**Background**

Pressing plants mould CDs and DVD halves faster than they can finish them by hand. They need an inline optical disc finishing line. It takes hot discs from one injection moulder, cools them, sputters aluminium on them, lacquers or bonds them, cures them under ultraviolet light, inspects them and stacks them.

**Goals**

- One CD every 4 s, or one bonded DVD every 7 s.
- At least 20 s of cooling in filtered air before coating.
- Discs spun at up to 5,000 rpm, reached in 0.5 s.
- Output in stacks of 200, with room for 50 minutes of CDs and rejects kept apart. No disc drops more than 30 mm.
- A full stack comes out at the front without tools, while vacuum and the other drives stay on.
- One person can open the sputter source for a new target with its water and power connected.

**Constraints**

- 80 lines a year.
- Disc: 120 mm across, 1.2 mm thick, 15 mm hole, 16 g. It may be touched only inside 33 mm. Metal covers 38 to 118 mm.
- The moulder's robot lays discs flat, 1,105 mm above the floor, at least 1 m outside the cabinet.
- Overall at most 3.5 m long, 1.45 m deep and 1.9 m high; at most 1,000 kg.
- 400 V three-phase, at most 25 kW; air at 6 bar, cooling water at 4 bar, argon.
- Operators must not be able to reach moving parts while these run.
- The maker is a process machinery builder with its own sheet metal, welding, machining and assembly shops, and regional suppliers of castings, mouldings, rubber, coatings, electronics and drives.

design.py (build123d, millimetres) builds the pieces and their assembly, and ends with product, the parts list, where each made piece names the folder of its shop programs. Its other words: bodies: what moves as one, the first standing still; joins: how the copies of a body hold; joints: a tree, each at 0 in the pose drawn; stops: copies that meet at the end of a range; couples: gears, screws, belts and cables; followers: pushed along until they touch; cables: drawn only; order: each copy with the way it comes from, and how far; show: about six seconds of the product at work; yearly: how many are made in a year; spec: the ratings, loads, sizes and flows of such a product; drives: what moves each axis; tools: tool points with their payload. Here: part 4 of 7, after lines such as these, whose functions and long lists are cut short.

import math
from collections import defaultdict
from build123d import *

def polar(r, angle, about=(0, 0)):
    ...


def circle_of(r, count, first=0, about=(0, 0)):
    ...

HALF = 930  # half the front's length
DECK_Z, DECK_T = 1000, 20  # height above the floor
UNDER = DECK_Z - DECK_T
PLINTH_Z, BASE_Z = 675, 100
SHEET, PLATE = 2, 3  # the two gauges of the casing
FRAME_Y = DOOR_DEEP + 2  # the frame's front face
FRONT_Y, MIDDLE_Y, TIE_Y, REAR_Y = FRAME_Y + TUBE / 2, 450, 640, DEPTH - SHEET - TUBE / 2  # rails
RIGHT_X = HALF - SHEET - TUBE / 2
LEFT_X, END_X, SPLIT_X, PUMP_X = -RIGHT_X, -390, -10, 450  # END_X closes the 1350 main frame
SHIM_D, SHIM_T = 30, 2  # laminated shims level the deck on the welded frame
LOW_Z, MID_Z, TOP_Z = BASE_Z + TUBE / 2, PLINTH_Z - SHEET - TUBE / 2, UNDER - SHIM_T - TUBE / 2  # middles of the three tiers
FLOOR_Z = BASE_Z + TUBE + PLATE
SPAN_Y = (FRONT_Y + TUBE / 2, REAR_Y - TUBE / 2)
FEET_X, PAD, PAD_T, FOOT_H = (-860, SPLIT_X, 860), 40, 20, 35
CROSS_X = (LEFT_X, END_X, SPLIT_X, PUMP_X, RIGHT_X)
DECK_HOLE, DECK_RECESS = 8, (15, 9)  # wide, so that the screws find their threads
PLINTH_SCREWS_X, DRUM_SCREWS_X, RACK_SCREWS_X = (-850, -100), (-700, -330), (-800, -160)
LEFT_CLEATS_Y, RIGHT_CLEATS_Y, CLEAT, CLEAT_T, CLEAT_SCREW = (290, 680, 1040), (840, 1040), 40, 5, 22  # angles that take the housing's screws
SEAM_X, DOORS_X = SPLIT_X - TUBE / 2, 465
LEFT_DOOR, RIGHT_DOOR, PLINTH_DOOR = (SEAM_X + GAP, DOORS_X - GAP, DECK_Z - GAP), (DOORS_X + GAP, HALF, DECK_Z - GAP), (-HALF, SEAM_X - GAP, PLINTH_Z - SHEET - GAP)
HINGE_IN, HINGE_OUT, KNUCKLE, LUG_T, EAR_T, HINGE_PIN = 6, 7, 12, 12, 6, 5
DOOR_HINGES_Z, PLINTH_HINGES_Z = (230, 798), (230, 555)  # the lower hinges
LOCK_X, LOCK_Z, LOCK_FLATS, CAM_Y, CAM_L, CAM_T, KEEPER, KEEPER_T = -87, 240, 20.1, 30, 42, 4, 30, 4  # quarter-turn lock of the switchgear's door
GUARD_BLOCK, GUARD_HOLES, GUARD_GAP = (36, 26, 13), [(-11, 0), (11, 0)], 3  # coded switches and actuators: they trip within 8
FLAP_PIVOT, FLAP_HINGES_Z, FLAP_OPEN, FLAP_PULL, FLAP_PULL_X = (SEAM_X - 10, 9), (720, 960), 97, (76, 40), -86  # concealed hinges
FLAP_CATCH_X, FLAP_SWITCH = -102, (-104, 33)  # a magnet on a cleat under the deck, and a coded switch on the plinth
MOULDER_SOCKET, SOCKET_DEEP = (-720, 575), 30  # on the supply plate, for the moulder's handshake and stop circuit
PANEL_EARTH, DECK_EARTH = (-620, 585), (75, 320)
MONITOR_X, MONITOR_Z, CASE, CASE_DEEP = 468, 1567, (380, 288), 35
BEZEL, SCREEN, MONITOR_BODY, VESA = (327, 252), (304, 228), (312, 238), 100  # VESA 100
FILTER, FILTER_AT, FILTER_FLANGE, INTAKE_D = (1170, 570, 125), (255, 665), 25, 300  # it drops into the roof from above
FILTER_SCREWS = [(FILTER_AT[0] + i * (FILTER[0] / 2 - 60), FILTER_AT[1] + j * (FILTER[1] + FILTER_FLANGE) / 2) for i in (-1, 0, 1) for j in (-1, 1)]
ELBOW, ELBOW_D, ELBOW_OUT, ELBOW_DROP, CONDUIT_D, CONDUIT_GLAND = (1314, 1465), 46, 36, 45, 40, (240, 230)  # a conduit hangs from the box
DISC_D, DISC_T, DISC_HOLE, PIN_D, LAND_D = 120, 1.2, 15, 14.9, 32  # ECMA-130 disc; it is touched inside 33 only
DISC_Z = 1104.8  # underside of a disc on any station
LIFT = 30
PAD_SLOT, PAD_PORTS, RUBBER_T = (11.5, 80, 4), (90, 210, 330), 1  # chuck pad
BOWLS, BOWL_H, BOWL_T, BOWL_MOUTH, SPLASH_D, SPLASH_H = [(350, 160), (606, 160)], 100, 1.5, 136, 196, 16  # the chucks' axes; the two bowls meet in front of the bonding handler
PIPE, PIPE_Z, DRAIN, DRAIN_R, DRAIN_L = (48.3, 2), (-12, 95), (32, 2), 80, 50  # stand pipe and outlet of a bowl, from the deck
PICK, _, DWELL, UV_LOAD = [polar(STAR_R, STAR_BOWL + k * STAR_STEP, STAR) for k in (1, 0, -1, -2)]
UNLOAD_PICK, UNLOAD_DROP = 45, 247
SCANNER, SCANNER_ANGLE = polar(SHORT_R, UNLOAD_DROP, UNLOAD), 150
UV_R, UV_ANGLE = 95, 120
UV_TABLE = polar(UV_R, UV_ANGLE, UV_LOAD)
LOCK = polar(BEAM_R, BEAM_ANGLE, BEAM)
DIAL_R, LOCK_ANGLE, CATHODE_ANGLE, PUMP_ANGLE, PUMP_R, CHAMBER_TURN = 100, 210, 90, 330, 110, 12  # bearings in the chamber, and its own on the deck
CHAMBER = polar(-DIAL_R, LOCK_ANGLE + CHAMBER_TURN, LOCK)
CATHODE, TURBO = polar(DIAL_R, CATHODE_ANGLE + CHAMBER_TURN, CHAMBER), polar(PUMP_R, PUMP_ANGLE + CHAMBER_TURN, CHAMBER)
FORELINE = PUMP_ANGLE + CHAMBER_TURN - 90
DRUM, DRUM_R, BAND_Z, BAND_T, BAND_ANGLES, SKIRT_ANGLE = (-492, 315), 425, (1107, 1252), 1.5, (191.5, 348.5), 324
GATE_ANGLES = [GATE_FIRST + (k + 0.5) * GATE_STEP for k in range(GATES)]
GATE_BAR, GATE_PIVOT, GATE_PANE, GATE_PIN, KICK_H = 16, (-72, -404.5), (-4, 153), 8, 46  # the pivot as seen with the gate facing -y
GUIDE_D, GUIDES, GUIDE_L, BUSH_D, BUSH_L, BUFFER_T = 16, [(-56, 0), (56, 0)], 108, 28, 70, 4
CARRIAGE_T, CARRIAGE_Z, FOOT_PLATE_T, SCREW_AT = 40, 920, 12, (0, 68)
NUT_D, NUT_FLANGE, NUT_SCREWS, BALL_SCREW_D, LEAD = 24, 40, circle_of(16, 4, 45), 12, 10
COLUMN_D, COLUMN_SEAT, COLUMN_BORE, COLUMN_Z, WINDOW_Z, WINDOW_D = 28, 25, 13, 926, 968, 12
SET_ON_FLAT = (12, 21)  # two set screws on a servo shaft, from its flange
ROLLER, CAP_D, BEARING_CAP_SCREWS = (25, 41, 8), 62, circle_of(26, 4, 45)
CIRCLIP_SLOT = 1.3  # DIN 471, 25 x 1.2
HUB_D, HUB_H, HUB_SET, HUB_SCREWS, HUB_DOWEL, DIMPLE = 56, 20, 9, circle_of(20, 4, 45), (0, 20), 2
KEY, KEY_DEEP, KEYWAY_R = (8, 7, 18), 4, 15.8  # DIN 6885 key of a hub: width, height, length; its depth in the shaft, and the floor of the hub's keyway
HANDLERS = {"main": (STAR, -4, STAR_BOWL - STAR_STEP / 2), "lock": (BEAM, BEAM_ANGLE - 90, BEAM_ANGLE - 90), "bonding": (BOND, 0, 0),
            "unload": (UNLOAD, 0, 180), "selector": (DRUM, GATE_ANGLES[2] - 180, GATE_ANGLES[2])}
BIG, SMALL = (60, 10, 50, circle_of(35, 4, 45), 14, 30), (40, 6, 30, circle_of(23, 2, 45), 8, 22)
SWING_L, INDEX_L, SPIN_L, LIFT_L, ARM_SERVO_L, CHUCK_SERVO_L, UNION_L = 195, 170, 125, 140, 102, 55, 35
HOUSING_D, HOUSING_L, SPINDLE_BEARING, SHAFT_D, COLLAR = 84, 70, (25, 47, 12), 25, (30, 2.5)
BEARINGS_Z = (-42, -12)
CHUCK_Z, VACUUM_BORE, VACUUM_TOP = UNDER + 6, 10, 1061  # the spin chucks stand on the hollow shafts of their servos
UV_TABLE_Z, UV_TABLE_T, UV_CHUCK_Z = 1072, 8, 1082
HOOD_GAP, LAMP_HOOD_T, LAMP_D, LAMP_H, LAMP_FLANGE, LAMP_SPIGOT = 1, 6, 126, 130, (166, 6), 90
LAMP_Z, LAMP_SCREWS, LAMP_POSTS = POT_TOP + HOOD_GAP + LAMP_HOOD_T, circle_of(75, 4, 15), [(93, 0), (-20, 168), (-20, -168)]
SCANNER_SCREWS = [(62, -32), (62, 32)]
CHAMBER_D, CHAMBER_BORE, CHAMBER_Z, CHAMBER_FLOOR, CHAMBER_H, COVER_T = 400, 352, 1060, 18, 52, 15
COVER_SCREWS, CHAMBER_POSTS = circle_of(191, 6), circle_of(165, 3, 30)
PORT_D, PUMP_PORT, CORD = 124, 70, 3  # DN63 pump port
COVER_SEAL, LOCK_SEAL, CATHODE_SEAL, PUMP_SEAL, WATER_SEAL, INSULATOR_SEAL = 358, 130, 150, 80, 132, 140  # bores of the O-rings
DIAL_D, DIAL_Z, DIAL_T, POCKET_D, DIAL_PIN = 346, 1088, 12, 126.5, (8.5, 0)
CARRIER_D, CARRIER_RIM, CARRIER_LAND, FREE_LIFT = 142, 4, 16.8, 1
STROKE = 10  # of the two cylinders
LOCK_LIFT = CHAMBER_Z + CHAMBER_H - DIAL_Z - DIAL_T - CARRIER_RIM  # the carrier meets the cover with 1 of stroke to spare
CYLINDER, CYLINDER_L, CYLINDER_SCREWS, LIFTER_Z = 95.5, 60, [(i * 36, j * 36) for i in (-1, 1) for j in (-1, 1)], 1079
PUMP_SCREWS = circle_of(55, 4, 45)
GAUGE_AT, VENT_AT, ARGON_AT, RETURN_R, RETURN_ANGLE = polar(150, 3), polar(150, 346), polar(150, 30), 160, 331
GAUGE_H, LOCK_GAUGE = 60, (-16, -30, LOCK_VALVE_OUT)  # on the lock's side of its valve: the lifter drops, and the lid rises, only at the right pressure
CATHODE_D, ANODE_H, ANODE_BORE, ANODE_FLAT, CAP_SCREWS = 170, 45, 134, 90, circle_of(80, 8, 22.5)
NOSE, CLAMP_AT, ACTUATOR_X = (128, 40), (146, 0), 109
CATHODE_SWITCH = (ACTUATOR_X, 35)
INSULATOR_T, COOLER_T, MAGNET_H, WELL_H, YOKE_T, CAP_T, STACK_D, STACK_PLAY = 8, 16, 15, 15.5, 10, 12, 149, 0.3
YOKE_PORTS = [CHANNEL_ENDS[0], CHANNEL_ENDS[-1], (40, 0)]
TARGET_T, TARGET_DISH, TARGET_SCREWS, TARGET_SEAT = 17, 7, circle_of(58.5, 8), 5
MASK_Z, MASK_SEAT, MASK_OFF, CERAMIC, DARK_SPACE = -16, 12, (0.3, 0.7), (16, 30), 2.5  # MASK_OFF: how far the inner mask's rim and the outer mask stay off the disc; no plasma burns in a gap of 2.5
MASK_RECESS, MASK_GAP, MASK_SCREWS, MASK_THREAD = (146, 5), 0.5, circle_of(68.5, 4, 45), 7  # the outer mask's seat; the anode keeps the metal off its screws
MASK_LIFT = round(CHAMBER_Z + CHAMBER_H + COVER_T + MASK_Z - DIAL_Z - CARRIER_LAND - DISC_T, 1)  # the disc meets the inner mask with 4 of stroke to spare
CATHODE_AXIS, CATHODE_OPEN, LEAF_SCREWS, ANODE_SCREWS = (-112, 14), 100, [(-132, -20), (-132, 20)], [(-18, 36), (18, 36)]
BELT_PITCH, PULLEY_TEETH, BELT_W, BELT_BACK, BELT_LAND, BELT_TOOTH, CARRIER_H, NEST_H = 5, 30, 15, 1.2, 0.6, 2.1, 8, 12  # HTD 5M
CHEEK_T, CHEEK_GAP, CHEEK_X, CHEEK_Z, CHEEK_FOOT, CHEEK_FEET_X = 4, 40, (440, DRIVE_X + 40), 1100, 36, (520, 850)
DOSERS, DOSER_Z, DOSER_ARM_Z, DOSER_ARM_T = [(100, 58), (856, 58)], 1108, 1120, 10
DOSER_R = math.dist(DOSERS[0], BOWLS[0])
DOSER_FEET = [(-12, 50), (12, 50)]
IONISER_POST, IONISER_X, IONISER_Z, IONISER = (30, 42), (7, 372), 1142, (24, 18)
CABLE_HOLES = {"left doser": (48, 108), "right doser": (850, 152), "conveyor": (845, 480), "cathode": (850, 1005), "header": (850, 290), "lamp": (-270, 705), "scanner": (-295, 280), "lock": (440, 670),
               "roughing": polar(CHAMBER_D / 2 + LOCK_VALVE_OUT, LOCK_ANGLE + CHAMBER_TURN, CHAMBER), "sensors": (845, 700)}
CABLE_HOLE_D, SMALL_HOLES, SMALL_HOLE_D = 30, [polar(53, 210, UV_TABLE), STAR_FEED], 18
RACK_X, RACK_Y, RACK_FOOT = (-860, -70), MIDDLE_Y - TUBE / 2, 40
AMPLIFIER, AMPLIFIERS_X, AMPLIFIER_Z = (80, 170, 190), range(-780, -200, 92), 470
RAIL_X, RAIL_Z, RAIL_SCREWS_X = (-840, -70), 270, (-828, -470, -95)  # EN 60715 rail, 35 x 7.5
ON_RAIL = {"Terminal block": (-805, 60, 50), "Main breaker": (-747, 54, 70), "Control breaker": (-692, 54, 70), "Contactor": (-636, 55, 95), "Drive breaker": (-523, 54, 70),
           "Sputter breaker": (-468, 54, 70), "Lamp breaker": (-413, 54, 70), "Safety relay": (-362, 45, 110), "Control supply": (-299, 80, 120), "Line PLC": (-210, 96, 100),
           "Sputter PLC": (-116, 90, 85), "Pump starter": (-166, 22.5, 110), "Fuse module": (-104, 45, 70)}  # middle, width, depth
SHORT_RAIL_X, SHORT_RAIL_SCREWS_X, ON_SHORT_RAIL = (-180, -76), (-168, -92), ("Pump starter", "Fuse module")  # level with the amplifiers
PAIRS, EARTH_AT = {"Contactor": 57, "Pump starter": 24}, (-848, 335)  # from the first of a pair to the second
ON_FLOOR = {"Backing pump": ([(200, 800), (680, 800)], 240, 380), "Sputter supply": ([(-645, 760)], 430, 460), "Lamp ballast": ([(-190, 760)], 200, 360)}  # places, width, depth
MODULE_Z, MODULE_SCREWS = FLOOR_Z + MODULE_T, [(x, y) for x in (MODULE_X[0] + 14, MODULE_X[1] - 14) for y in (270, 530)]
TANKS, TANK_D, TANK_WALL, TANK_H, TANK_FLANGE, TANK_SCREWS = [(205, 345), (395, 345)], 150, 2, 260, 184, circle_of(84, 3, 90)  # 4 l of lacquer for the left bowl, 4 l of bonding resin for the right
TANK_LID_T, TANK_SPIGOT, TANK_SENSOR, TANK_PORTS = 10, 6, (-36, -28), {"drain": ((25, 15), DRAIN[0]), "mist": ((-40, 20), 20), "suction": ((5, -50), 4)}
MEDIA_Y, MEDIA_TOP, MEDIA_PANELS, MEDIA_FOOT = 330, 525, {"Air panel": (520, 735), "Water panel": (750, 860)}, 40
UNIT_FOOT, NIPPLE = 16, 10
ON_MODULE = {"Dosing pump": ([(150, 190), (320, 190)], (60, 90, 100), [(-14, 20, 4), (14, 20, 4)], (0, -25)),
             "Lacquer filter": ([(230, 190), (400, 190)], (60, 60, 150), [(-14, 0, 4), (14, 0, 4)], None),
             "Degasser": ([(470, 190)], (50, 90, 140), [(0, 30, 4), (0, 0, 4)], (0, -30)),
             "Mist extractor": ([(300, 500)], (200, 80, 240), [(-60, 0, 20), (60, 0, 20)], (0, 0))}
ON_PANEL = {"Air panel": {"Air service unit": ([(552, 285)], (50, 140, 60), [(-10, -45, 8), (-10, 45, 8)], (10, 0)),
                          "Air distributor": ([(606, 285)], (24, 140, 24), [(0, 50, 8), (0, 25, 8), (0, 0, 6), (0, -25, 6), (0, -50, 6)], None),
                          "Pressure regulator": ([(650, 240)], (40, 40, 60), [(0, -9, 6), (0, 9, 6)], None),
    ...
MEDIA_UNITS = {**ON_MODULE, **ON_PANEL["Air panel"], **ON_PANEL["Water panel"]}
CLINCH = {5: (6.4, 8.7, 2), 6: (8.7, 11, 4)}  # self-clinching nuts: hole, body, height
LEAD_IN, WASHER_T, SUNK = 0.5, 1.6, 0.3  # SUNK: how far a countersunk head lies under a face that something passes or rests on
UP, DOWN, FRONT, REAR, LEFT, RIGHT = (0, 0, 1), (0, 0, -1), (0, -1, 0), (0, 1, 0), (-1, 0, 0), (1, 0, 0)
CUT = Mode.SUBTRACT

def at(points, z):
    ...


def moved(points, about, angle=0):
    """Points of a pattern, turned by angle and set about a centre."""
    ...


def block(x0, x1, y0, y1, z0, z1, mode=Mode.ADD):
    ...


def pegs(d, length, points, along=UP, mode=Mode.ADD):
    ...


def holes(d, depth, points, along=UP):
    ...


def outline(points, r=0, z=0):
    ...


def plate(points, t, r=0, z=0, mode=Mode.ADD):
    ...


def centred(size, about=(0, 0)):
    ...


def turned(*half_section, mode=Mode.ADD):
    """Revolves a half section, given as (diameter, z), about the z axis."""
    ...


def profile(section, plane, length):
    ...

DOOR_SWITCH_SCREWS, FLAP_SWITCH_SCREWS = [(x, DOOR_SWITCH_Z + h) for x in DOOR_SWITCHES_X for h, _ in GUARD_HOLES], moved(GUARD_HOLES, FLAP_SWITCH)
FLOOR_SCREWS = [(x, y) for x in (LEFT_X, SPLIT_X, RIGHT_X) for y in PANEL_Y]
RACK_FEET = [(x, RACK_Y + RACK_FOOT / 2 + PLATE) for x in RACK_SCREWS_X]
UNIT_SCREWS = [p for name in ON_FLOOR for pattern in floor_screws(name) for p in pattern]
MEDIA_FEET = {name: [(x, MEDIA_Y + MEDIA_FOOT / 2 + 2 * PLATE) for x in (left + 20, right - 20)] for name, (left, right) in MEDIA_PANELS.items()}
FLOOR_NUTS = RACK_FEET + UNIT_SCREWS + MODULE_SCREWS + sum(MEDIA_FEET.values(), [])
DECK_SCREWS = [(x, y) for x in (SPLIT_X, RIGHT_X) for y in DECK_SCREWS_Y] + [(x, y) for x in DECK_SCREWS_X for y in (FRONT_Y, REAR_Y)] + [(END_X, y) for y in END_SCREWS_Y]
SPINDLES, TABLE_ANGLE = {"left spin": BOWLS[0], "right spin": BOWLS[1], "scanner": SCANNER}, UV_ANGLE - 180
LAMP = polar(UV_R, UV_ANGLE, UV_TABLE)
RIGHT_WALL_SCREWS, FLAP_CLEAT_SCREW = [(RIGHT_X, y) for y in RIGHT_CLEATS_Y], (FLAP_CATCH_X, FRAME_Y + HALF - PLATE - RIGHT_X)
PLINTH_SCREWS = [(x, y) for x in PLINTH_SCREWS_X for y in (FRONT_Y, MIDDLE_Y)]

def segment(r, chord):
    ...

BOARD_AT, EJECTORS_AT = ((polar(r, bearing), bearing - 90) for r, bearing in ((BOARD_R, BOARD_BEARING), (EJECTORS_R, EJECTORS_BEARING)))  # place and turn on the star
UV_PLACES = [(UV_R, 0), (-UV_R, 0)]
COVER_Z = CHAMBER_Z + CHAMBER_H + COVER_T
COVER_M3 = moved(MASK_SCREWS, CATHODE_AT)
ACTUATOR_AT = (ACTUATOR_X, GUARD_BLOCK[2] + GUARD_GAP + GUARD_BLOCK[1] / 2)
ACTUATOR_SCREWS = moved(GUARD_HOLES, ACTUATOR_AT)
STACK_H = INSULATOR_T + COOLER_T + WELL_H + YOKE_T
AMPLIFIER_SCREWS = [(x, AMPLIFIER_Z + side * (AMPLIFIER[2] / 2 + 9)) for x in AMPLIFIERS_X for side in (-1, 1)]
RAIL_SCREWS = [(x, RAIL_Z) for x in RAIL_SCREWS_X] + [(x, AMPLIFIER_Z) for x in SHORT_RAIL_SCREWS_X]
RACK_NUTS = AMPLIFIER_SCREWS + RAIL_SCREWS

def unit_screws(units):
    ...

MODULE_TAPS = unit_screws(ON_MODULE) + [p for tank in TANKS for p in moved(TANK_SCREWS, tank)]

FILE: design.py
def din_rail(ends, screws):
    with BuildPart() as rail:
        section = [(-17.5, 7.5), (-17.5, 6.5), (-13.5, 6.5), (-13.5, 0), (13.5, 0), (13.5, 6.5), (17.5, 6.5), (17.5, 7.5), (12.5, 7.5), (12.5, 1), (-12.5, 1), (-12.5, 7.5)]
        profile(outline(section), Plane.YZ.offset(ends[0]), ends[1] - ends[0])
        holes(6, 1, [(x, 0, 0) for x in screws])
    return rail.part


def rail_unit(name):
    _, w, deep = ON_RAIL[name]
    with BuildPart() as unit:
        block(-w / 2, w / 2, -45, 45, 7.5, deep - 15)
        block(-w / 2, w / 2, -22, 22, deep - 15, deep)
        for side in (-1, 1):  # catches behind the rail's lips
            profile(outline([(side * 17.55, 7.5), (side * 17.55, 6.45), (side * 16.9, 6.45), (side * 18.2, 3.5), (side * 19, 3.5), (side * 19, 7.5)]), Plane.YZ.offset(-w / 4), w / 2)
    return unit.part


def floor_feet(name):
    _, w, deep = ON_FLOOR[name]
    block(-w / 2, w / 2, -deep / 2 - 24, deep / 2 + 24, 0, 4)
    holes(7, 4, at(centred((w - 24, deep + 24)), 0))
    return w, deep


def floor_box(name, height):
    with BuildPart() as unit:
        w, deep = floor_feet(name)
        block(-w / 2, w / 2, -deep / 2, deep / 2, 4, height)
    return unit.part


def make_backing_pump():
    with BuildPart() as pump:
        w, deep = floor_feet("Backing pump")
        block(-70, 70, -deep / 2 + 20, deep / 2 - 20, 4, 90)
        pegs(w, 170, [(0, -deep / 2, 140)], REAR)
        pegs(w - 80, deep - 170, [(0, 170 - deep / 2, 140)], REAR)
        pegs(40, 60, [(0, -deep / 2 + 80, 230)])  # KF25 inlet
    return pump.part

def media_unit(name):
    """A body on a foot, round if it is as wide as long, with a nipple for each hose and its plug."""
    _, (width, length, height), ports, plug = MEDIA_UNITS[name]
    with BuildPart() as unit:
        plate(centred((width, length + 2 * UNIT_FOOT)), PLATE, 3)
        holes(6, PLATE, [(0, side * (length + UNIT_FOOT) / 2, 0) for side in (-1, 1)])
        if width == length:
            pegs(width - 2, height, [(0, 0, 0)])
        else:
            plate(centred((width, length)), height, 4)
        for x, y, hose in ports:
            pegs(hose + 6, NIPPLE, [(x, y, height)])
        if plug:
            plate(centred((14, 18), plug), NIPPLE, 2, height)
    return unit.part


def make_filter_fan_unit():
    with BuildPart() as unit:
        plate(centred(FILTER[:2]), FILTER[2], z=-FILTER[2])
        plate(centred([side + 2 * FILTER_FLANGE for side in FILTER[:2]]), SHEET)
        holes(INTAKE_D, 40, [(x, 0, SHEET) for x in (-FILTER[0] / 4, FILTER[0] / 4)], DOWN)
        holes(8, SHEET, at(moved(FILTER_SCREWS, (-FILTER_AT[0], -FILTER_AT[1])), 0))
    return unit.part


def make_monitor():
    with BuildPart() as monitor:
        plate(centred(BEZEL), 4, 4)
        plate(centred(MONITOR_BODY), CASE_DEEP, 2, -CASE_DEEP)
        plate(centred((SCREEN[0] + 3, SCREEN[1] + 3)), 1, z=3, mode=CUT)
        holes(4, 10, at(centred((VESA, VESA)), -CASE_DEEP))
    return monitor.part


def make_monitor_screen():
    with BuildPart() as screen:
        plate(centred(SCREEN), 0.8, z=3)
    return screen.part


def panel_body(d, height, behind):
    """An operator's device for a 22 mm hole: its collar stands on z = 0."""
    turned((0, -behind), (20, -behind), (20, -14), (22, -14), (22, 0), (d, 0), (d, height), (0, height))


def make_stop_button():
    with BuildPart() as body:
        panel_body(44, 4, 48)
    return body.part


def make_stop_button_head():
    with BuildPart() as head:
        turned((0, 4), (20, 4), (20, 18), (30, 20), (30, 28), (22, 33), (0, 34))
    return head.part


def make_double_button():
    with BuildPart() as body:
        panel_body(26, 8, 48)
        with BuildSketch():
            SlotOverall(55, 30, rotation=90)
        extrude(amount=8)
    return body.part


def make_button_key():
    with BuildPart() as key:
        extrude(Plane.XY.offset(8) * Pos(0, 11) * Rot(0, 0, 180) * segment(13, 5), 4)
    return key.part


def make_main_switch():
    with BuildPart() as switch:
        panel_body(60, 10, 60)
        block(-7, 7, -26, 26, 10, 32)
    return switch.part


def make_moulder_socket():
    with BuildPart() as socket:
        panel_body(28, 14, SOCKET_DEEP)
    return socket.part


def make_beacon_base():
    with BuildPart() as base:
        panel_body(68, 31, 16)
    return base.part


def puck(d, z0, z1):
    with BuildPart() as part:
        turned((0, z0), (d, z0), (d, z1 - 2), (d - 4, z1), (0, z1))
    return part.part


def make_gland():
    with BuildPart() as gland:
        turned((24, -14), (40, -14), (40, 0), (50, 0), (50, 8), (44, 8), (44, 30), (34, 38), (24, 38))
    return gland.part


def make_conduit_elbow():
    with BuildPart() as elbow:
        turned((24, -14), (40, -14), (40, 0), (50, 0), (50, 8), (ELBOW_D, 8), (ELBOW_D, ELBOW_OUT), (24, ELBOW_OUT))
        with Locations((0, 0, ELBOW_OUT)):
            Sphere(ELBOW_D / 2 + 1)
        pegs(ELBOW_D - 2, ELBOW_DROP, [(0, 0, ELBOW_OUT)], FRONT)
        holes(24, ELBOW_OUT + 13, [(0, 0, 0)])
        holes(22, ELBOW_DROP, [(0, 0, ELBOW_OUT)], FRONT)
    return elbow.part


def nut(size, across, height):
    with BuildPart() as part:
        plate(circle_of(across / math.sqrt(3), 6), height)
        holes(size, height, [(0, 0, 0)])
    return part.part


def clinch_nut(size):
    hole, body, height = CLINCH[size]
    with BuildPart() as part:
        turned((size, -0.9), (hole, -0.9), (hole, 0), (body, 0), (body, height), (size, height))
    return part.part


def make_gate_pin():
    d, length, knurl = GATE_PIN, 20, 12
    with BuildPart() as pin:
        turned((0, 0), (d - 0.8, 0), (d + 0.06, 0.8), (d + 0.06, knurl), (d, knurl), (d, length - 0.8), (d - 0.8, length), (0, length))
    return pin.part


def make_hinge_pin():
    d, length = HINGE_PIN, 25
    with BuildPart() as pin:
        turned((0, -length), (d - 0.8, -length), (d - 0.02, 0.8 - length), (d - 0.02, 1 - EAR_T), (d + 0.06, 1 - EAR_T), (d + 0.06, 0), (d + 3, 0), (d + 3, 1.2), (0, 1.2))
    return pin.part


def dowel(d, length):
    with BuildPart() as pin:
        turned((0, 0), (d - 0.8, 0), (d, 0.8), (d, length - 0.8), (d - 0.8, length), (0, length))
    return pin.part


HEADS = {"Cap": {3: 5.5, 4: 7, 5: 8.5, 6: 10, 8: 13}, "Button": {4: 7.6, 5: 9.5, 6: 10.5, 8: 14}}
KEYS = {"Cap": {3: 2.5, 4: 3, 5: 4, 6: 5, 8: 6}, "Button": {4: 2.5, 5: 3, 6: 4, 8: 5}, "Sunk": {3: 2, 5: 3, 6: 4, 8: 5}, "Set": {4: 2, 5: 2.5, 6: 3}}
STANDARDS = {"Cap": "ISO4762", "Button": "ISO7380", "Sunk": "ISO10642", "Set": "ISO4026"}


def screw(kind, d, length):
    with BuildPart() as part:
        tip, top = [(0, -length), (0.76 * d, -length), (d, 0.12 * d - length)], {"Cap": d, "Button": 0.55 * d}.get(kind, 0)
        if kind == "Cap":
            turned(*tip, (d, 0), (HEADS[kind][d], 0), (HEADS[kind][d], top), (0, top))
        elif kind == "Button":
            turned(*tip, (d, 0), (HEADS[kind][d], 0), (HEADS[kind][d], 0.15 * top), (0.8 * d, top), (0, top))
        else:
            turned(*tip, *([(d, -0.62 * d), (2.24 * d, 0)] if kind == "Sunk" else [(d, 0)]), (0, 0))
        plate(circle_of(KEYS[kind][d] / math.sqrt(3), 6), 0.4 * d, z=top - 0.4 * d, mode=CUT)
    return part.part


# ---------------------------------------------------------------- where each copy goes, in the order of assembly
PLACES, BODIES, HINGES, PLUGS, EARTHS, COLUMNS, CHUCKS = defaultdict(list), defaultdict(list, frame=[]), {}, {}, {}, {}, {}
JOINS, JOINTS, STOPS, DRIVES, COUPLES, FOLLOWERS, TOOLS = [], [], [], [], [], [], []
DOOR_OPEN = {"Left door": 168, "Right door": 218, "Plinth door": 266}
HERE, FACE_FRONT = Location(), Rot(90, 0, 0)


def fit(name, *places, body="frame"):
    """Sets copies of a piece on a body, and gives their names."""
    names = [f"{name}-{len(PLACES[name]) + k}" for k in range(1, len(places) + 1)]
    PLACES[name] += places
    BODIES[body] += names
    return names


def point(place, p=(0, 0, 0)):
    return [round(v, 3) for v in (place * Pos(*p)).position]


def way_of(place, way):
    return [round(v, 6) for v in (place * Pos(*way)).position - place.position]


def put(names, come=UP, travel=120, place=HERE):
    return {"put": names, "from": way_of(place, come), "travel": travel}


def led(names, *moves):
    return {"put": names, "path": [[round(v, 3) for v in move] for move in moves]}


def join(how, these, those):
    JOINS.extend([a, b, how] for a in these for b in those)


def facing(points, way, place=HERE):
    return [place * Plane(p, z_dir=way).location for p in points]


def bolt(kind, d, length, points, way=UP, place=HERE, body="frame", lock=None):
    """The mechanisms' screws get medium thread lock; those of the covers, in acrylic and in vacuum stay dry."""
    name = f"{kind} screw M{d}x{length}" + ", thread lock" * (kind != "Button" if lock is None else lock)
    return put(fit(name, *facing(points, way, place), body=body), way, length + 5, place)


def clinch(size, sheet, points, way, place=HERE):
    nuts = fit(f"Clinch nut M{size}", *facing(points, way, place))
    join("press", nuts, sheet)
    return put(nuts, way, 10, place)


def earth_stud(name, place, body="frame"):
    EARTHS[name] = place
    return [put(fit(piece, place * Pos(0, 0, z), body=body), UP, 30, place) for piece, z in (("Earth lug", 0), ("Lock washer", 1.5))] + [bolt("Button", 6, 10, [(0, 0, 2.2)], UP, place, body)]


def cups(places, body):
    return fit("Cup stem", *places, body=body) + fit("Suction cup", *places, body=body)


def group(name, steps, come=UP, travel=300, place=HERE):
    return [{"group": name, "steps": steps}, put(["@" + name], come, travel, place)]


def stand(centre, z, angle=0):
    return Pos(*centre, z) * Rot(0, 0, angle)


def upright(y):
    """For a sheet whose rear face lies at y."""
    return Plane.XZ.offset(-y).location


def turned_round(x=0, y=0, z=0):
    """For a tray whose flanges point to the rear."""
    return Plane((x, y, z), x_dir=LEFT, z_dir=REAR).location


def joint(name, kind, on, moves, place, span=None, axis=UP, **more):
    JOINTS.append({"name": name, "type": kind, "on": on, "moves": moves, "at": point(place), "axis": way_of(place, axis), **({"range": list(span)} if span else {}), **more})


# rated and peak N m after the gearhead (N after the ball screw), degrees or mm a second, face, length
SERVOS = {"Swing servo": (24, 70, 900, BIG, SWING_L), "Index servo": (6, 18, 1800, BIG, INDEX_L), "Spin servo": (1.27, 3.8, 30000, BIG, SPIN_L), "Lift servo": (360, 1050, 500, BIG, LIFT_L),
          "Arm servo": (1.5, 4.5, 1800, SMALL, ARM_SERVO_L), "Chuck servo": (0.095, 0.28, 18000, SMALL, CHUCK_SERVO_L)}
STAR_ASIDE = -50  # here the main handler's cups are clear of the disc that the bonding arm carries
# Neighbouring arms reach over the same stations. The PLC lets one in only after the other has moved here:
WAITS_FOR = {"main swing": {"lock swing": 90}, "bonding swing": {"main swing": STAR_ASIDE}, "right doser": {"bonding swing": 45}}


def drive(kind, name, place, on, moves, span=None, turn=0, axis=UP):
    """A servo with its shaft, and the joint that it drives."""
    unit = fit(kind, place, body=on) + fit(kind + " shaft", place * Rot(0, 0, turn), body=moves)
    joint(name, "hinge", on, moves, place, span, axis, **({"after": WAITS_FOR[name]} if name in WAITS_FOR else {}))
    DRIVES.append(dict(zip(("joint", "by", "rated", "peak", "speed"), (name, unit, *SERVOS[kind][:3]))))
    PLUGS[name] = (kind, on, place)
    return unit


def bearing(name, place, seat, shaft, fixed, turning):
    outer, inner = fit(name + " outer ring", place, body=fixed), fit(name + " inner ring", place, body=turning)
    join("press", outer, seat)
    join("press", inner, shaft)
    return outer + inner


def clip_on(place, shaft, body):
    """A circlip under the bearing that stands at place."""
    clip = fit("Circlip", place * Pos(0, 0, -CIRCLIP_SLOT), body=body)
    join("snap", clip, shaft)
    return put(clip, DOWN)


def build_frame():
    def along_x(y, z):
        return Pos(0, y, z)

    def along_y(x, z):
        return Pos(x, 0, z) * Rot(0, 0, 90)

    def standing(x, y):
        return Pos(x, y, 0) * Rot(0, 0, -90) * Rot(0, -90, 0)

    front, rear = base = fit("Base rail", along_x(FRONT_Y, LOW_Z), along_x(REAR_Y, LOW_Z))
    cross = fit("Cross rail", Pos(LEFT_X, sum(SPAN_Y), LOW_Z) * Rot(0, 0, -90), *[along_y(x, LOW_Z) for x in CROSS_X[1:]])
    feet = [(x, y) for y in (FRONT_Y, REAR_Y) for x in FEET_X]
    pads = fit("Foot pad", *[Pos(x, y, BASE_Z - PAD_T) for x, y in feet])
    legs = fit("Leg", standing(SPLIT_X, FRONT_Y), standing(RIGHT_X, FRONT_Y), standing(SPLIT_X, REAR_Y), standing(RIGHT_X, REAR_Y), standing(END_X, REAR_Y))
    short = fit("Short leg", standing(LEFT_X, FRONT_Y), standing(LEFT_X, REAR_Y))
    side, inner = fit("Plinth side rail", along_y(LEFT_X, MID_Z)), fit("Cross rail", along_y(SPLIT_X, MID_Z))
    plinth, plinth_rear = fit("Plinth long rail", along_x(FRONT_Y, MID_Z), along_x(MIDDLE_Y, MID_Z)), fit("Plinth rear rail", along_x(REAR_Y, MID_Z))
    tops, end = fit("Top side rail", along_y(SPLIT_X, TOP_Z), along_y(RIGHT_X, TOP_Z)), fit("Top end rail", along_y(END_X, TOP_Z))
    longs, ties = fit("Top long rail", along_x(FRONT_Y, TOP_Z), along_x(REAR_Y, TOP_Z)), fit("Top tie", along_x(TIE_Y, TOP_Z), along_x(REAR_Y, TOP_Z))
    for these, those in ((base, cross), ([front], pads[:3] + legs[:2] + short[:1]), ([rear], pads[3:] + legs[2:] + short[1:]), (side, short + plinth + plinth_rear), (inner, [legs[0], legs[2], plinth[1]]),
                         (plinth[:1], legs[:1]), (plinth_rear, legs[4:]), (tops[:1], [legs[0], legs[2]] + ties), (tops[1:], [legs[1], legs[3]]), (tops, longs), (end, legs[4:] + ties)):
        join("weld", these, those)  # MAG fillets
    steps = [put(base), put(cross), put(pads, DOWN), put(legs + short), put(side + inner), put(plinth + plinth_rear), put(tops + end), put(longs + ties)]
    for (edges, hinged, heights, leg), name in zip(((LEFT_DOOR, 0, DOOR_HINGES_Z, legs[0]), (RIGHT_DOOR, 1, DOOR_HINGES_Z, legs[1]), (PLINTH_DOOR, 0, PLINTH_HINGES_Z, short[0])), DOOR_OPEN):
        HINGES[name] = [Pos(edges[hinged] + HINGE_IN * (1 - 2 * hinged), -HINGE_OUT, z) * Rot(0, 180 * hinged, 0) for z in heights]
        lugs = fit("Hinge lug", *HINGES[name])
        join("weld", lugs, [leg])
        steps.append(put(lugs, FRONT))
    keeper = fit("Lock keeper", Pos(SEAM_X, CAM_Y - KEEPER_T - 0.2, LOCK_Z) * Rot(0, 0, 90))
    HINGES["Narrow panel"] = [Pos(*FLAP_PIVOT, z) for z in FLAP_HINGES_Z]
    lugs = fit("Flap lug", *HINGES["Narrow panel"])
    join("weld", keeper + lugs[:1], legs[:1])
    join("weld", lugs[1:], tops[:1])
    steps.append(put(keeper + lugs, LEFT))
    locked = group("feet", [put(fit("Levelling foot", *[Pos(x, y, 0) for x, y in feet])), put(fit("Nut M16", *[Pos(x, y, BASE_Z - PAD_T - 14.8) for x, y in feet]))], DOWN, 60)
    return steps + locked


def rail_z(name):
    return AMPLIFIER_Z if name in ON_SHORT_RAIL else RAIL_Z


def mount(units, face):
    return put([copy for name, (places, *_) in units.items() for copy in fit(name, *[face * Pos(*p) for p in places])], UP, 60, face)


def build_lacquer_module():
    face = Pos(0, 0, MODULE_Z)
    steps = [put(fit("Module base", Pos(0, 0, FLOOR_Z))), mount(ON_MODULE, face)]
    for k, place in enumerate(TANKS, 1):
        tank, top = face * Pos(*place), face * Pos(*place, PLATE + TANK_H)
        floor, wall, lid = fit("Tank floor", tank), fit("Tank wall", tank * Pos(0, 0, PLATE)), fit("Tank lid", top)
        join("weld", wall, floor)  # TIG all round
        join("rests", lid, wall)
        steps += [*group(f"tank {k}", [put(floor), put(wall)]), put(lid), put(fit("Level sensor", top * Pos(*TANK_SENSOR, TANK_LID_T)))]
    steps.append(bolt("Button", 5, 10, at(MODULE_TAPS, PLATE), UP, face, lock=True))
    return [{"group": "lacquer module", "steps": steps}, led(["@lacquer module"], (0, 0, 10), (0, -600, 0)), bolt("Button", 6, 16, at(MODULE_SCREWS, MODULE_Z))]


def build_media_panels():
    face, steps = upright(MEDIA_Y), []
    for name, units in ON_PANEL.items():
        panel, screws = fit(name, HERE), unit_screws(units)
        parts = [put(panel), clinch(5, panel, at(screws, -PLATE), DOWN, face), mount(units, face), bolt("Cap", 5, 8, at(screws, PLATE), UP, face)]
        steps += [{"group": name, "steps": parts}, led(["@" + name], (0, 0, 10), (0, -600, 0)), bolt("Button", 6, 12, at(MEDIA_FEET[name], FLOOR_Z + PLATE))]
    return steps


def build_supplies():
    floor, rack, face = fit("Floor", Pos(0, 0, FLOOR_Z - PLATE)), fit("Rack plate", HERE), upright(RACK_Y - PLATE)
    steps = [{"group": "floor", "steps": [put(floor), clinch(6, floor, at(FLOOR_NUTS, FLOOR_Z - PLATE), DOWN)]},
             led(["@floor"], (0, 0, 8), (-2 * HALF, 0, 0)), bolt("Button", 6, 12, at(FLOOR_SCREWS, FLOOR_Z)),
             {"group": "rack", "steps": [put(rack), clinch(5, rack, at(RACK_NUTS, -PLATE), DOWN, face), clinch(6, rack, at([EARTH_AT], -PLATE), DOWN, face)]},
             led(["@rack"], (0, -80, 0), (0, 0, 900)), bolt("Button", 6, 12, at(RACK_FEET, FLOOR_Z + PLATE))]
    steps += [bolt("Button", 6, 12, [(x, MID_Z, 0) for x in RACK_SCREWS_X], UP, face)]
    steps += [put(fit("Servo amplifier", *[face * Pos(x, AMPLIFIER_Z) for x in AMPLIFIERS_X]), FRONT, 450), bolt("Cap", 5, 8, at(AMPLIFIER_SCREWS, 3), UP, face)]
    steps += earth_stud("rack", face * Pos(*EARTH_AT))
    rails = {RAIL_Z: fit("Mounting rail", face * Pos(0, RAIL_Z)), AMPLIFIER_Z: fit("Short rail", face * Pos(0, AMPLIFIER_Z))}
    steps += [put(sum(rails.values(), []), FRONT, 450), bolt("Button", 5, 8, at(RAIL_SCREWS, 1), UP, face)]
    for name, (x, _, _) in ON_RAIL.items():
        units = fit(name, *[face * Pos(x + k * PAIRS.get(name, 0), rail_z(name)) for k in range(1 + (name in PAIRS))])
        join("snap", units, rails[rail_z(name)])
        steps.append(put(units, FRONT, 450))
    for name, come in zip(ON_FLOOR, (REAR, LEFT, REAR)):
        steps.append(led(fit(name, *[Pos(*p, FLOOR_Z) for p in ON_FLOOR[name][0]]), (0, 0, 10), Vector(come) * 600))
    steps += [bolt("Button", 6, 12, at(UNIT_SCREWS, FLOOR_Z + 4), lock=True), *build_lacquer_module(), *build_media_panels()]
    return steps + [put(fit("Plinth top", Pos(0, 0, PLINTH_Z - SHEET)), LEFT, HALF), bolt("Button", 6, 12, at(PLINTH_SCREWS, PLINTH_Z)),
                    put(fit("Guard switch", Pos(*FLAP_SWITCH, PLINTH_Z))), bolt("Button", 4, 20, at(FLAP_SWITCH_SCREWS, PLINTH_Z + GUARD_BLOCK[2]))]


SCANNER_PICK = round(math.degrees(math.atan2(SCANNER[1] - DRUM[1], SCANNER[0] - DRUM[0])) % 360 - GATE_ANGLES[2])
# The swings end at soft limits.
SWINGS = {"main": (-90, 90), "lock": (-90, 90), "bonding": (0, 180),
          "unload": tuple(angle - HANDLERS["unload"][2] for angle in (UNLOAD_PICK, UNLOAD_DROP)), "selector": (GATE_ANGLES[0] - GATE_ANGLES[2], SCANNER_PICK)}


def build_lift_unit(name, deck):
    axis, angle, _ = HANDLERS[name]
    unit, slide, arm_body, top = stand(axis, 0, angle), name + " carriage", name + " arm", CARRIAGE_Z + CARRIAGE_T
    foot_top = UNDER - GUIDE_L
    foot_z = foot_top - FOOT_PLATE_T
    carriage, column = fit("Carriage", unit * Pos(0, 0, CARRIAGE_Z), body=slide), fit("Long column" if name == "lock" else "Column", unit * Pos(0, 0, COLUMN_Z), body=arm_body)
    COLUMNS[name] = column
    bushes = fit("Ball bush", *facing(at(GUIDES, UNDER - BUFFER_T - BUSH_L), UP, unit), body=slide)
    join("glue", bushes, carriage)  # retaining compound, cured on a jig that holds the shafts parallel
    joint(name + " lift", "slide", "frame", slide, unit * Pos(*GUIDES[0], top), (-LIFT, 0))
    seat = unit * Pos(0, 0, top - ROLLER[2])
    steps = [put(carriage), put(bushes), put(bearing("Roller bearing", seat, carriage, column, slide, arm_body)), put(fit("Bearing cap", unit * Pos(0, 0, top), body=slide)),
             bolt("Button", 4, 8, at(BEARING_CAP_SCREWS, top + SHEET), UP, unit, slide, True), put(column), clip_on(seat, column, arm_body),
             put(drive("Swing servo", name + " swing", unit * Pos(0, 0, CARRIAGE_Z), slide, arm_body, SWINGS[name]), DOWN),
             bolt("Cap", 5, 20, at(BIG[3], CARRIAGE_Z - BIG[1]), DOWN, unit, slide)]
    steps.append({**bolt("Set", 5, 6, [(0, -BIG[4] / 2 - 5, CARRIAGE_Z + z) for z in SET_ON_FLAT], FRONT, unit, arm_body), "travel": 40})
    shafts = fit("Guide shaft", *facing(at(GUIDES, foot_top), UP, unit))
    upper, lower = (fit("Buffer ring", *facing(at(GUIDES, z), UP, unit)) for z in (UNDER - BUFFER_T, foot_top))
    for shaft, *rings in zip(shafts, upper, lower):
        join("press", rings, [shaft])
    STOPS.extend({"joint": name + " lift", "at": end, "between": [bushes[0], rings[0]]} for end, rings in ((0, upper), (-LIFT, lower)))
    steps += [put(shafts), put(upper), put(lower, DOWN), put(fit("Foot plate", unit * Pos(0, 0, foot_z)), DOWN, 200), bolt("Cap", 8, 25, at(GUIDES, foot_z), DOWN, unit)]
    motor, screw_body = unit * Pos(*SCREW_AT, foot_z) * Rot(0, 0, 180), name + " ball screw"
    lift = fit("Lift servo", motor) + fit("Ball screw", motor, body=screw_body) + fit("Ball nut", unit * Pos(*SCREW_AT, CARRIAGE_Z), body=slide)
    joint(screw_body, "hinge", "frame", screw_body, motor)
    COUPLES.append({"follows": screw_body, "drive": name + " lift", "ratio": -360 / LEAD, "between": lift[1:], "unit": True})
    DRIVES.append({"joint": name + " lift", "by": lift[:2], **dict(zip(("rated", "peak", "speed"), SERVOS["Lift servo"])), "brake": True})
    PLUGS[name + " lift"] = ("Lift servo", "frame", motor)
    steps += [put(lift, DOWN), bolt("Cap", 5, 20, at(moved(BIG[3], SCREW_AT), foot_z - BIG[1]), DOWN, unit), bolt("Cap", 4, 50, at(moved(NUT_SCREWS, SCREW_AT), top), UP, unit, slide)]
    wiper = fit("Wiper bush", Pos(*axis, DECK_Z))
    join("snap", wiper, deck)
    return group(name + " unit", steps, DOWN, 200) + [bolt("Sunk", 8, 35, at(GUIDES, DECK_Z), UP, unit), put(wiper, UP, 200)]


def build_spindle_unit(name, place, servo_kind, shaft_name, span=None):
    housing, shaft = fit("Spindle housing", place), fit(shaft_name, place, body=name)
    lower, upper = (bearing("Spindle bearing", place * Pos(0, 0, z), housing, shaft, "frame", name) for z in BEARINGS_Z)
    steps = [put(housing), *group(name + " shaft", [put(shaft), put(upper, DOWN)], UP, 120), put(lower, DOWN), clip_on(place * Pos(0, 0, BEARINGS_Z[0]), shaft, name),
             put(drive(servo_kind, name, place * Pos(0, 0, -HOUSING_L), "frame", name, span), DOWN),
             {**bolt("Set", 5, 6, [(0, -BIG[4] / 2 - 5, z - HOUSING_L) for z in SET_ON_FLAT], FRONT, place, name), "travel": 45}]
    return shaft, group(name + " unit", steps, DOWN, 120) + [bolt("Cap", 5, 90, at(BIG[3], -HOUSING_L - BIG[1]), DOWN, place)]


def build_spin_unit(name, axis):
    place = Pos(*axis, UNDER)
    CHUCKS[name] = fit("Spin chuck", Pos(*axis, CHUCK_Z), body=name)
    steps = [put(drive("Spin servo", name, place, "frame", name)), put(CHUCKS[name]), bolt("Set", 5, 10, [(0, -LAND_D / 2, z) for z in SET_ON_FLAT], FRONT, place, name)]
    return group(name + " unit", steps, DOWN, 140) + [bolt("Cap", 5, 20, at(BIG[3], -BIG[1]), DOWN, place)]


def seal(bore, centre, z, holder=None, body="frame"):
    copy = fit(f"O-ring {bore}", Pos(*centre, z), body=body)
    if holder:
        join("press", copy, holder)  # it only clings to the groove's wall until the next piece squeezes it
    return copy


# One lifter seals the lock with the carrier, at 6 bar; the other presses the disc on the inner mask, at 1 bar. Axis, bearing, rise, newtons:
LIFTERS = {"lock lifter": (LOCK, LOCK_ANGLE + CHAMBER_TURN, LOCK_LIFT + FREE_LIFT, 3000), "mask lifter": (CATHODE, CHAMBER_TURN, MASK_LIFT + FREE_LIFT, 500)}


def build_sputter_unit():
    home, half = stand(CHAMBER, CHAMBER_Z, CHAMBER_TURN), 0.3 * CORD
    chamber, cover = fit("Chamber", home), fit("Chamber cover", home * Pos(0, 0, CHAMBER_H))
    seals = fit("Shaft seal", home * Pos(0, 0, 3.5)) + fit("Rod seal", Pos(*LOCK, CHAMBER_Z), Pos(*CATHODE, CHAMBER_Z))
    join("press", seals, chamber)
    shaft, dial_unit = build_spindle_unit("dial", home * Rot(0, 0, LOCK_ANGLE), "Swing servo", "Dial shaft")
    steps = [put(chamber), put(seals + seal(PUMP_SEAL, TURBO, CHAMBER_Z + half, chamber), DOWN), *dial_unit]
    pump, plane = stand(TURBO, CHAMBER_Z, FORELINE), stand(CHAMBER, DIAL_Z, LOCK_ANGLE + CHAMBER_TURN)
    steps += [put(fit("Turbo pump", pump), DOWN), bolt("Cap", 8, 20, at(PUMP_SCREWS, -12), DOWN, pump)]
    dial, pin = fit("Dial", plane, body="dial"), fit("Dowel 4x12", plane * Pos(*DIAL_PIN, -7), body="dial")
    join("press", pin, shaft)
    pockets = [plane * Pos(*polar(DIAL_R, angle - LOCK_ANGLE)) for angle in (LOCK_ANGLE, CATHODE_ANGLE, PUMP_ANGLE)]
    lifted = []
    for pocket, (name, (centre, angle, rise, force)) in zip(pockets, LIFTERS.items()):
        place, rider = stand(centre, CHAMBER_Z, angle), name.replace("lifter", "carrier")
        cylinder, lifter = fit("Lifter cylinder", place) + fit("Lifter rod", place, body=name), fit("Lifter plate", Pos(*centre, LIFTER_Z), body=name)
        joint(name, "slide", "frame", name, place, (0, rise))
        DRIVES.append({"joint": name, "by": cylinder, "rated": force, "peak": force, "speed": 150})
        steps += [put(cylinder, DOWN), bolt("Cap", 8, CYLINDER_L + STROKE + 10, at(CYLINDER_SCREWS, -CYLINDER_L - STROKE), DOWN, place), put(lifter),
                  bolt("Sunk", 8, 20, at([centre], DIAL_Z - FREE_LIFT), body=name, lock=False)]
        lifted += fit("Disc carrier", pocket, body=rider)
        joint(rider, "slide", "dial", rider, pocket, (0, rise - FREE_LIFT), lifts_off=True)  # either lifter raises whichever carrier stands over it
        FOLLOWERS.append({"joint": rider, "between": lifted[-1:] + lifter, "toward": -1})
    resting = fit("Disc carrier", pockets[2], body="dial")
    join("rests", resting, dial)
    steps += [put(pin), put(dial), bolt("Button", 8, 25, [(0, 0, DIAL_T)], UP, plane, "dial"), put(lifted + resting), put(seal(COVER_SEAL, CHAMBER, COVER_Z - COVER_T - half, chamber))]
    steps += group("cover", [put(cover), put(seal(LOCK_SEAL, LOCK, COVER_Z - COVER_T + half), DOWN), put(seal(LOCK_SEAL, LOCK, COVER_Z - half, cover) + seal(CATHODE_SEAL, CATHODE, COVER_Z - half, cover))])
    on_cover, mask = stand(CHAMBER, COVER_Z, CHAMBER_TURN), fit("Outer mask", stand(CATHODE, COVER_Z, CHAMBER_TURN))
    outward, valve = (*polar(1, LOCK_ANGLE + CHAMBER_TURN), 0), on_cover * stand(polar(CHAMBER_D / 2, LOCK_ANGLE), -COVER_T / 2, LOCK_ANGLE + 90) * FACE_FRONT
    steps += [bolt("Button", 6, 25, at(COVER_SCREWS, 0), UP, on_cover),
              put(mask + fit("Vacuum gauge", on_cover * Pos(*GAUGE_AT)) + fit("Vent valve", on_cover * Pos(*VENT_AT)) + fit("Hose fitting", on_cover * Pos(*ARGON_AT))),
              bolt("Sunk", 3, 10, at(COVER_M3, -MASK_GAP), UP, on_cover, lock=False),
              put(fit("Lock valve", valve), outward, 40), put(fit("Vacuum gauge", *facing([LOCK_GAUGE], LEFT, valve)), LEFT, 20, valve)]
    steps += earth_stud("return", on_cover * stand(polar(RETURN_R, RETURN_ANGLE), 0, RETURN_ANGLE + 90))
    return group("sputter unit", steps + build_cathode(), UP, 320)


def build_cathode():
    home, body = stand(CATHODE, COVER_Z, CHAMBER_TURN), "cathode"

    def level(name, z):
        return fit(name, home * Pos(0, 0, z), body=body)

    cooler_z = ANODE_H + INSULATOR_T
    face, yoke_top = cooler_z - TARGET_T, ANODE_H + STACK_H
    magnets, yoke = [copy for name in ("Outer magnet", "Inner magnet") for copy in level(name, yoke_top - YOKE_T - MAGNET_H)], level("Magnet yoke", yoke_top - YOKE_T)
    join("magnet", magnets, yoke)
    hinge = fit("Cathode hinge base", home) + level("Cathode hinge leaf", 0)
    joint("cathode", "hinge", "frame", body, home * Pos(CATHODE_AXIS[0], 0, CATHODE_AXIS[1]), (0, CATHODE_OPEN), FRONT, holds_by=hinge, after={"cathode clamp": 90})
    STOPS.append({"joint": "cathode", "at": CATHODE_OPEN, "between": hinge})
    cooler, ports = level("Cooling plate", cooler_z), facing(at(YOKE_PORTS, yoke_top), UP, home)
    insulator, half = level("Insulator", ANODE_H), 0.3 * CORD
    below, above = (seal(INSULATOR_SEAL, CATHODE, COVER_Z + z, insulator, body) for z in (ANODE_H + half, cooler_z - half))
    steps = [put(level("Anode body", 0)), *group("insulator", [put(insulator), put(below, DOWN), put(above)]), put(cooler),
             put(seal(WATER_SEAL, CATHODE, COVER_Z + yoke_top - YOKE_T - half, cooler, body)), *group("magnets", [put(yoke), put(magnets, DOWN)]), put(level("Cathode cap", ANODE_H)),
             put(level("Clamp ring", yoke_top + CAP_T)), bolt("Cap", 5, 75, at(CAP_SCREWS, yoke_top + CAP_T + PLATE), UP, home, body), put(fit("Cathode union", *ports[:2], body=body) + fit("Cathode terminal", ports[2], body=body)),
             put(level("Target", face), DOWN), bolt("Cap", 4, 20, at(TARGET_SCREWS, face + TARGET_SEAT), DOWN, home, body, False), put(level("Ceramic post", face), DOWN),
             put(level("Inner mask", 0), DOWN), bolt("Cap", 6, 20, [(0, 0, MASK_Z + MASK_SEAT)], DOWN, home, body, False),
             put(hinge, LEFT, place=home), bolt("Button", 6, 16, [(-ANODE_FLAT - 8, y, z) for y, z in ANODE_SCREWS], LEFT, home, body),
             put(fit("Guard actuator", home * turned_round(ACTUATOR_AT[0], NOSE[1] / 2, ACTUATOR_AT[1]), body=body), REAR, place=home),
             bolt("Button", 4, 20, [(x, NOSE[1] / 2 + GUARD_BLOCK[2], z) for x, z in ACTUATOR_SCREWS], REAR, home, body)]
    switch, post_at = home * Pos(*CATHODE_SWITCH), home * Pos(*CLAMP_AT)
    clamp = fit("Swing clamp", post_at) + fit("Swing clamp arm", post_at, body="cathode clamp")  # it draws the cathode down on its seal, until the vacuum takes over
    joint("cathode clamp", "hinge", "frame", "cathode clamp", post_at, (0, 90), DOWN, holds_by=clamp)
    STOPS.extend({"joint": "cathode clamp", "at": end, "between": clamp} for end in (0, 90))
    return [put(fit("Guard switch", switch)), bolt("Button", 4, 20, at(GUARD_HOLES, GUARD_BLOCK[2]), UP, switch), *group("cathode", steps), bolt("Button", 6, 12, at(LEAF_SCREWS, 3.5), UP, home), put(clamp)]

def build_deck():
    deck = fit("Deck", Pos(0, 0, UNDER))
    grommets = fit("Deck grommet", *[Pos(*p, DECK_Z) for p in CABLE_HOLES.values()]) + fit("Table grommet", *[Pos(*p, DECK_Z) for p in SMALL_HOLES])
    join("press", grommets, deck)
    steps = [put(deck), put(grommets), *earth_stud("deck", Pos(*DECK_EARTH, UNDER) * Rot(0, 180, 0)),
             put(fit("Wall cleat", Plane((FLAP_CATCH_X, FRAME_Y, UNDER), x_dir=REAR, z_dir=LEFT).location), DOWN), bolt("Button", 6, 16, at([FLAP_CLEAT_SCREW], UNDER - CLEAT_T), DOWN)]
    for name in HANDLERS:
        steps += build_lift_unit(name, deck)
    for name, axis in SPINDLES.items():
        steps += build_spin_unit(name, axis)
    steps += build_spindle_unit("uv table", stand(UV_TABLE, UNDER, TABLE_ANGLE), "Index servo", "Spindle shaft", (0, 180))[1]
    posts = moved(CHAMBER_POSTS, CHAMBER, CHAMBER_TURN)
    steps += [put(fit("Chamber post", *facing(at(posts, DECK_Z), UP))), *build_sputter_unit(), bolt("Cap", 8, 90, at(posts, UNDER), DOWN)]
    seat = DECK_Z - DECK_RECESS[1]
    return [put(fit("Deck shim", *facing(at(DECK_SCREWS, UNDER - SHIM_T), UP))), *group("deck", steps, UP, 350), put(fit("Washer M6", *facing(at(DECK_SCREWS, seat), UP))),
            bolt("Cap", 6, 25, at(DECK_SCREWS, seat + WASHER_T))]


def lay_disc(place, holder, body="frame"):
    disc = fit("Disc", place, body=body)
    join("rests", disc, holder)  # on the spin chucks vacuum holds it as well
    return disc


def pad_on(chuck, centre, body):
    pad = fit("Chuck pad", centre * Pos(0, 0, -RUBBER_T), body=body)
    join("glue", pad, chuck)  # self-adhesive sheet
    return pad


def key_on_hub(place, body):
    """Key, hub with its dowel, and set screw."""
    hub, pin = fit("Hub", place, body=body), fit("Dowel 4x12", place * Pos(*HUB_DOWEL, HUB_H - 7), body=body)
    join("press", pin, hub)
    return [put(fit("Parallel key", place * Pos(COLUMN_SEAT / 2 - KEY_DEEP, 0, HUB_H / 2), body=body), RIGHT, 20, place), *group(body + " hub", [put(hub), put(pin)], UP, 60),
            bolt("Set", 6, 16, [(0, DIMPLE - COLUMN_SEAT / 2 - 16, HUB_SET)], FRONT, place, body)]


def build_bowl(name, place, turned_over):
    floor, wall, top = (fit(piece, place * Pos(0, 0, levels[turned_over]) * Rot(0, 180 * turned_over, 0))
                        for piece, *levels in (("Bowl floor", 0, SHEET), ("Bowl wall", SHEET, BOWL_H - SHEET), ("Bowl top", BOWL_H - SHEET, BOWL_H)))
    pipes, splash = fit("Stand pipe", place * Pos(0, 0, PIPE_Z[0])) + fit("Drain pipe", place * Pos(0, DRAIN_R, SHEET - DRAIN_L)), fit("Splash ring", place * Pos(0, 0, BOWL_H))
    for how, these, those in (("weld", pipes + wall, floor), ("weld", top, wall), ("rests", floor, ["Deck-1"]), ("rests", splash, top)):
        join(how, these, those)  # TIG all round, ground flush; the two pipes stand in holes of the deck
    return [*group(name + " bowl", [put(floor), put(pipes + wall), put(top)], UP, 170), put(splash)]


def build_stations():
    steps, loaded = [], []
    for name, axis in SPINDLES.items():
        level, place = Pos(*axis, DISC_Z), Pos(*axis, DECK_Z)
        pad = pad_on(CHUCKS[name], level, name)
        loaded += lay_disc(level, pad, name)
        steps.append(put(pad))
        if axis in BOWLS:
            steps += build_bowl(name, place, axis == BOWLS[1])
    scanner = stand(SCANNER, DECK_Z, SCANNER_ANGLE)
    steps += [put(fit("Scanner", scanner)), bolt("Cap", 5, 16, at(SCANNER_SCREWS, 6), UP, scanner)]
    table = stand(UV_TABLE, UV_TABLE_Z, TABLE_ANGLE)
    on_table = [put(fit("UV table", table, body="uv table"))]
    for k, p in enumerate(UV_PLACES, 1):
        name, place = f"uv chuck {k}", table * Pos(*p)
        chuck = fit("UV chuck", place * Pos(0, 0, UV_CHUCK_Z - UV_TABLE_Z), body=name)
        on_table += [put(fit("Light baffle", place * Pos(0, 0, UV_TABLE_T), body="uv table")), put(drive("Chuck servo", name, place * Rot(0, 0, 180), "uv table", name, turn=180), DOWN),
                     bolt("Cap", 4, 25, at(SMALL[3], -SMALL[1]), DOWN, place, "uv table"), put(chuck),
                     {**bolt("Set", 4, 8, [(0, -SMALL[4] / 2 - 7, UV_CHUCK_Z - UV_TABLE_Z + 6)], FRONT, place, name), "travel": 35}]
        level = place * Pos(0, 0, DISC_Z - UV_TABLE_Z)
        pad = pad_on(chuck, level, name)
        on_table.append(put(pad))
        loaded += lay_disc(level, pad, name)
    steps += [*key_on_hub(table * Pos(0, 0, -HUB_H), "uv table"), *group("uv table", on_table), bolt("Cap", 5, 20, at(HUB_SCREWS, UV_TABLE_T), UP, table, "uv table")]
    nest = Pos(*DWELL, DISC_Z - NEST_H)
    steps += [put(fit("Dwell post", Pos(*DWELL, DECK_Z))), put(fit("Nest", nest)), bolt("Cap", 4, 16, [(0, 0, 10)], UP, nest), put(loaded)]
    lamp = stand(LAMP, LAMP_Z, UV_ANGLE)
    steps += [put(fit("Hood post", *facing(at(LAMP_POSTS, DECK_Z - LAMP_Z), UP, lamp))), put(fit("Lamp hood", lamp * Pos(0, 0, -LAMP_HOOD_T))), bolt("Button", 6, 16, at(LAMP_POSTS, 0), UP, lamp),
              put(fit("UV lamp", lamp)), bolt("Button", 5, 12, at(LAMP_SCREWS, LAMP_FLANGE[1]), UP, lamp)]
    for name, doser, bowl, turn in zip(("left doser", "right doser"), DOSERS, BOWLS, (0, 180)):
        place, part = stand(doser, DOSER_Z, -90), stand(doser, DOSER_ARM_Z, turn)
        swing = math.degrees(math.asin((bowl[1] - doser[1]) / DOSER_R))
        steps += group(name, [put(fit("Doser bracket", Pos(*doser, DECK_Z))), put(drive("Arm servo", name, place, "frame", name, (0, round(swing)), 90 + turn, DOWN if turn else UP), DOWN, 40),
                              bolt("Cap", 4, 10, at(SMALL[3], -SMALL[1]), DOWN, place), put(fit("Dosing arm", part, body=name)),
                              bolt("Set", 4, 8, [(0, -SMALL[4] / 2 - 7, DOSER_ARM_T / 2)], FRONT, part, name), put(fit("Dosing needle", part * Pos(DOSER_R, 0, DOSER_ARM_T), body=name))])
        steps.append(bolt("Cap", 5, 16, at(moved(DOSER_FEET, doser), DECK_Z + CHEEK_T)))
    return steps + [put(fit("Ioniser post", Pos(*IONISER_POST, DECK_Z))), put(fit("Ioniser bar", Pos(*IONISER_POST, IONISER_Z))),
                    bolt("Cap", 6, 25, at([IONISER_POST], IONISER_Z + IONISER[1] - 8))]
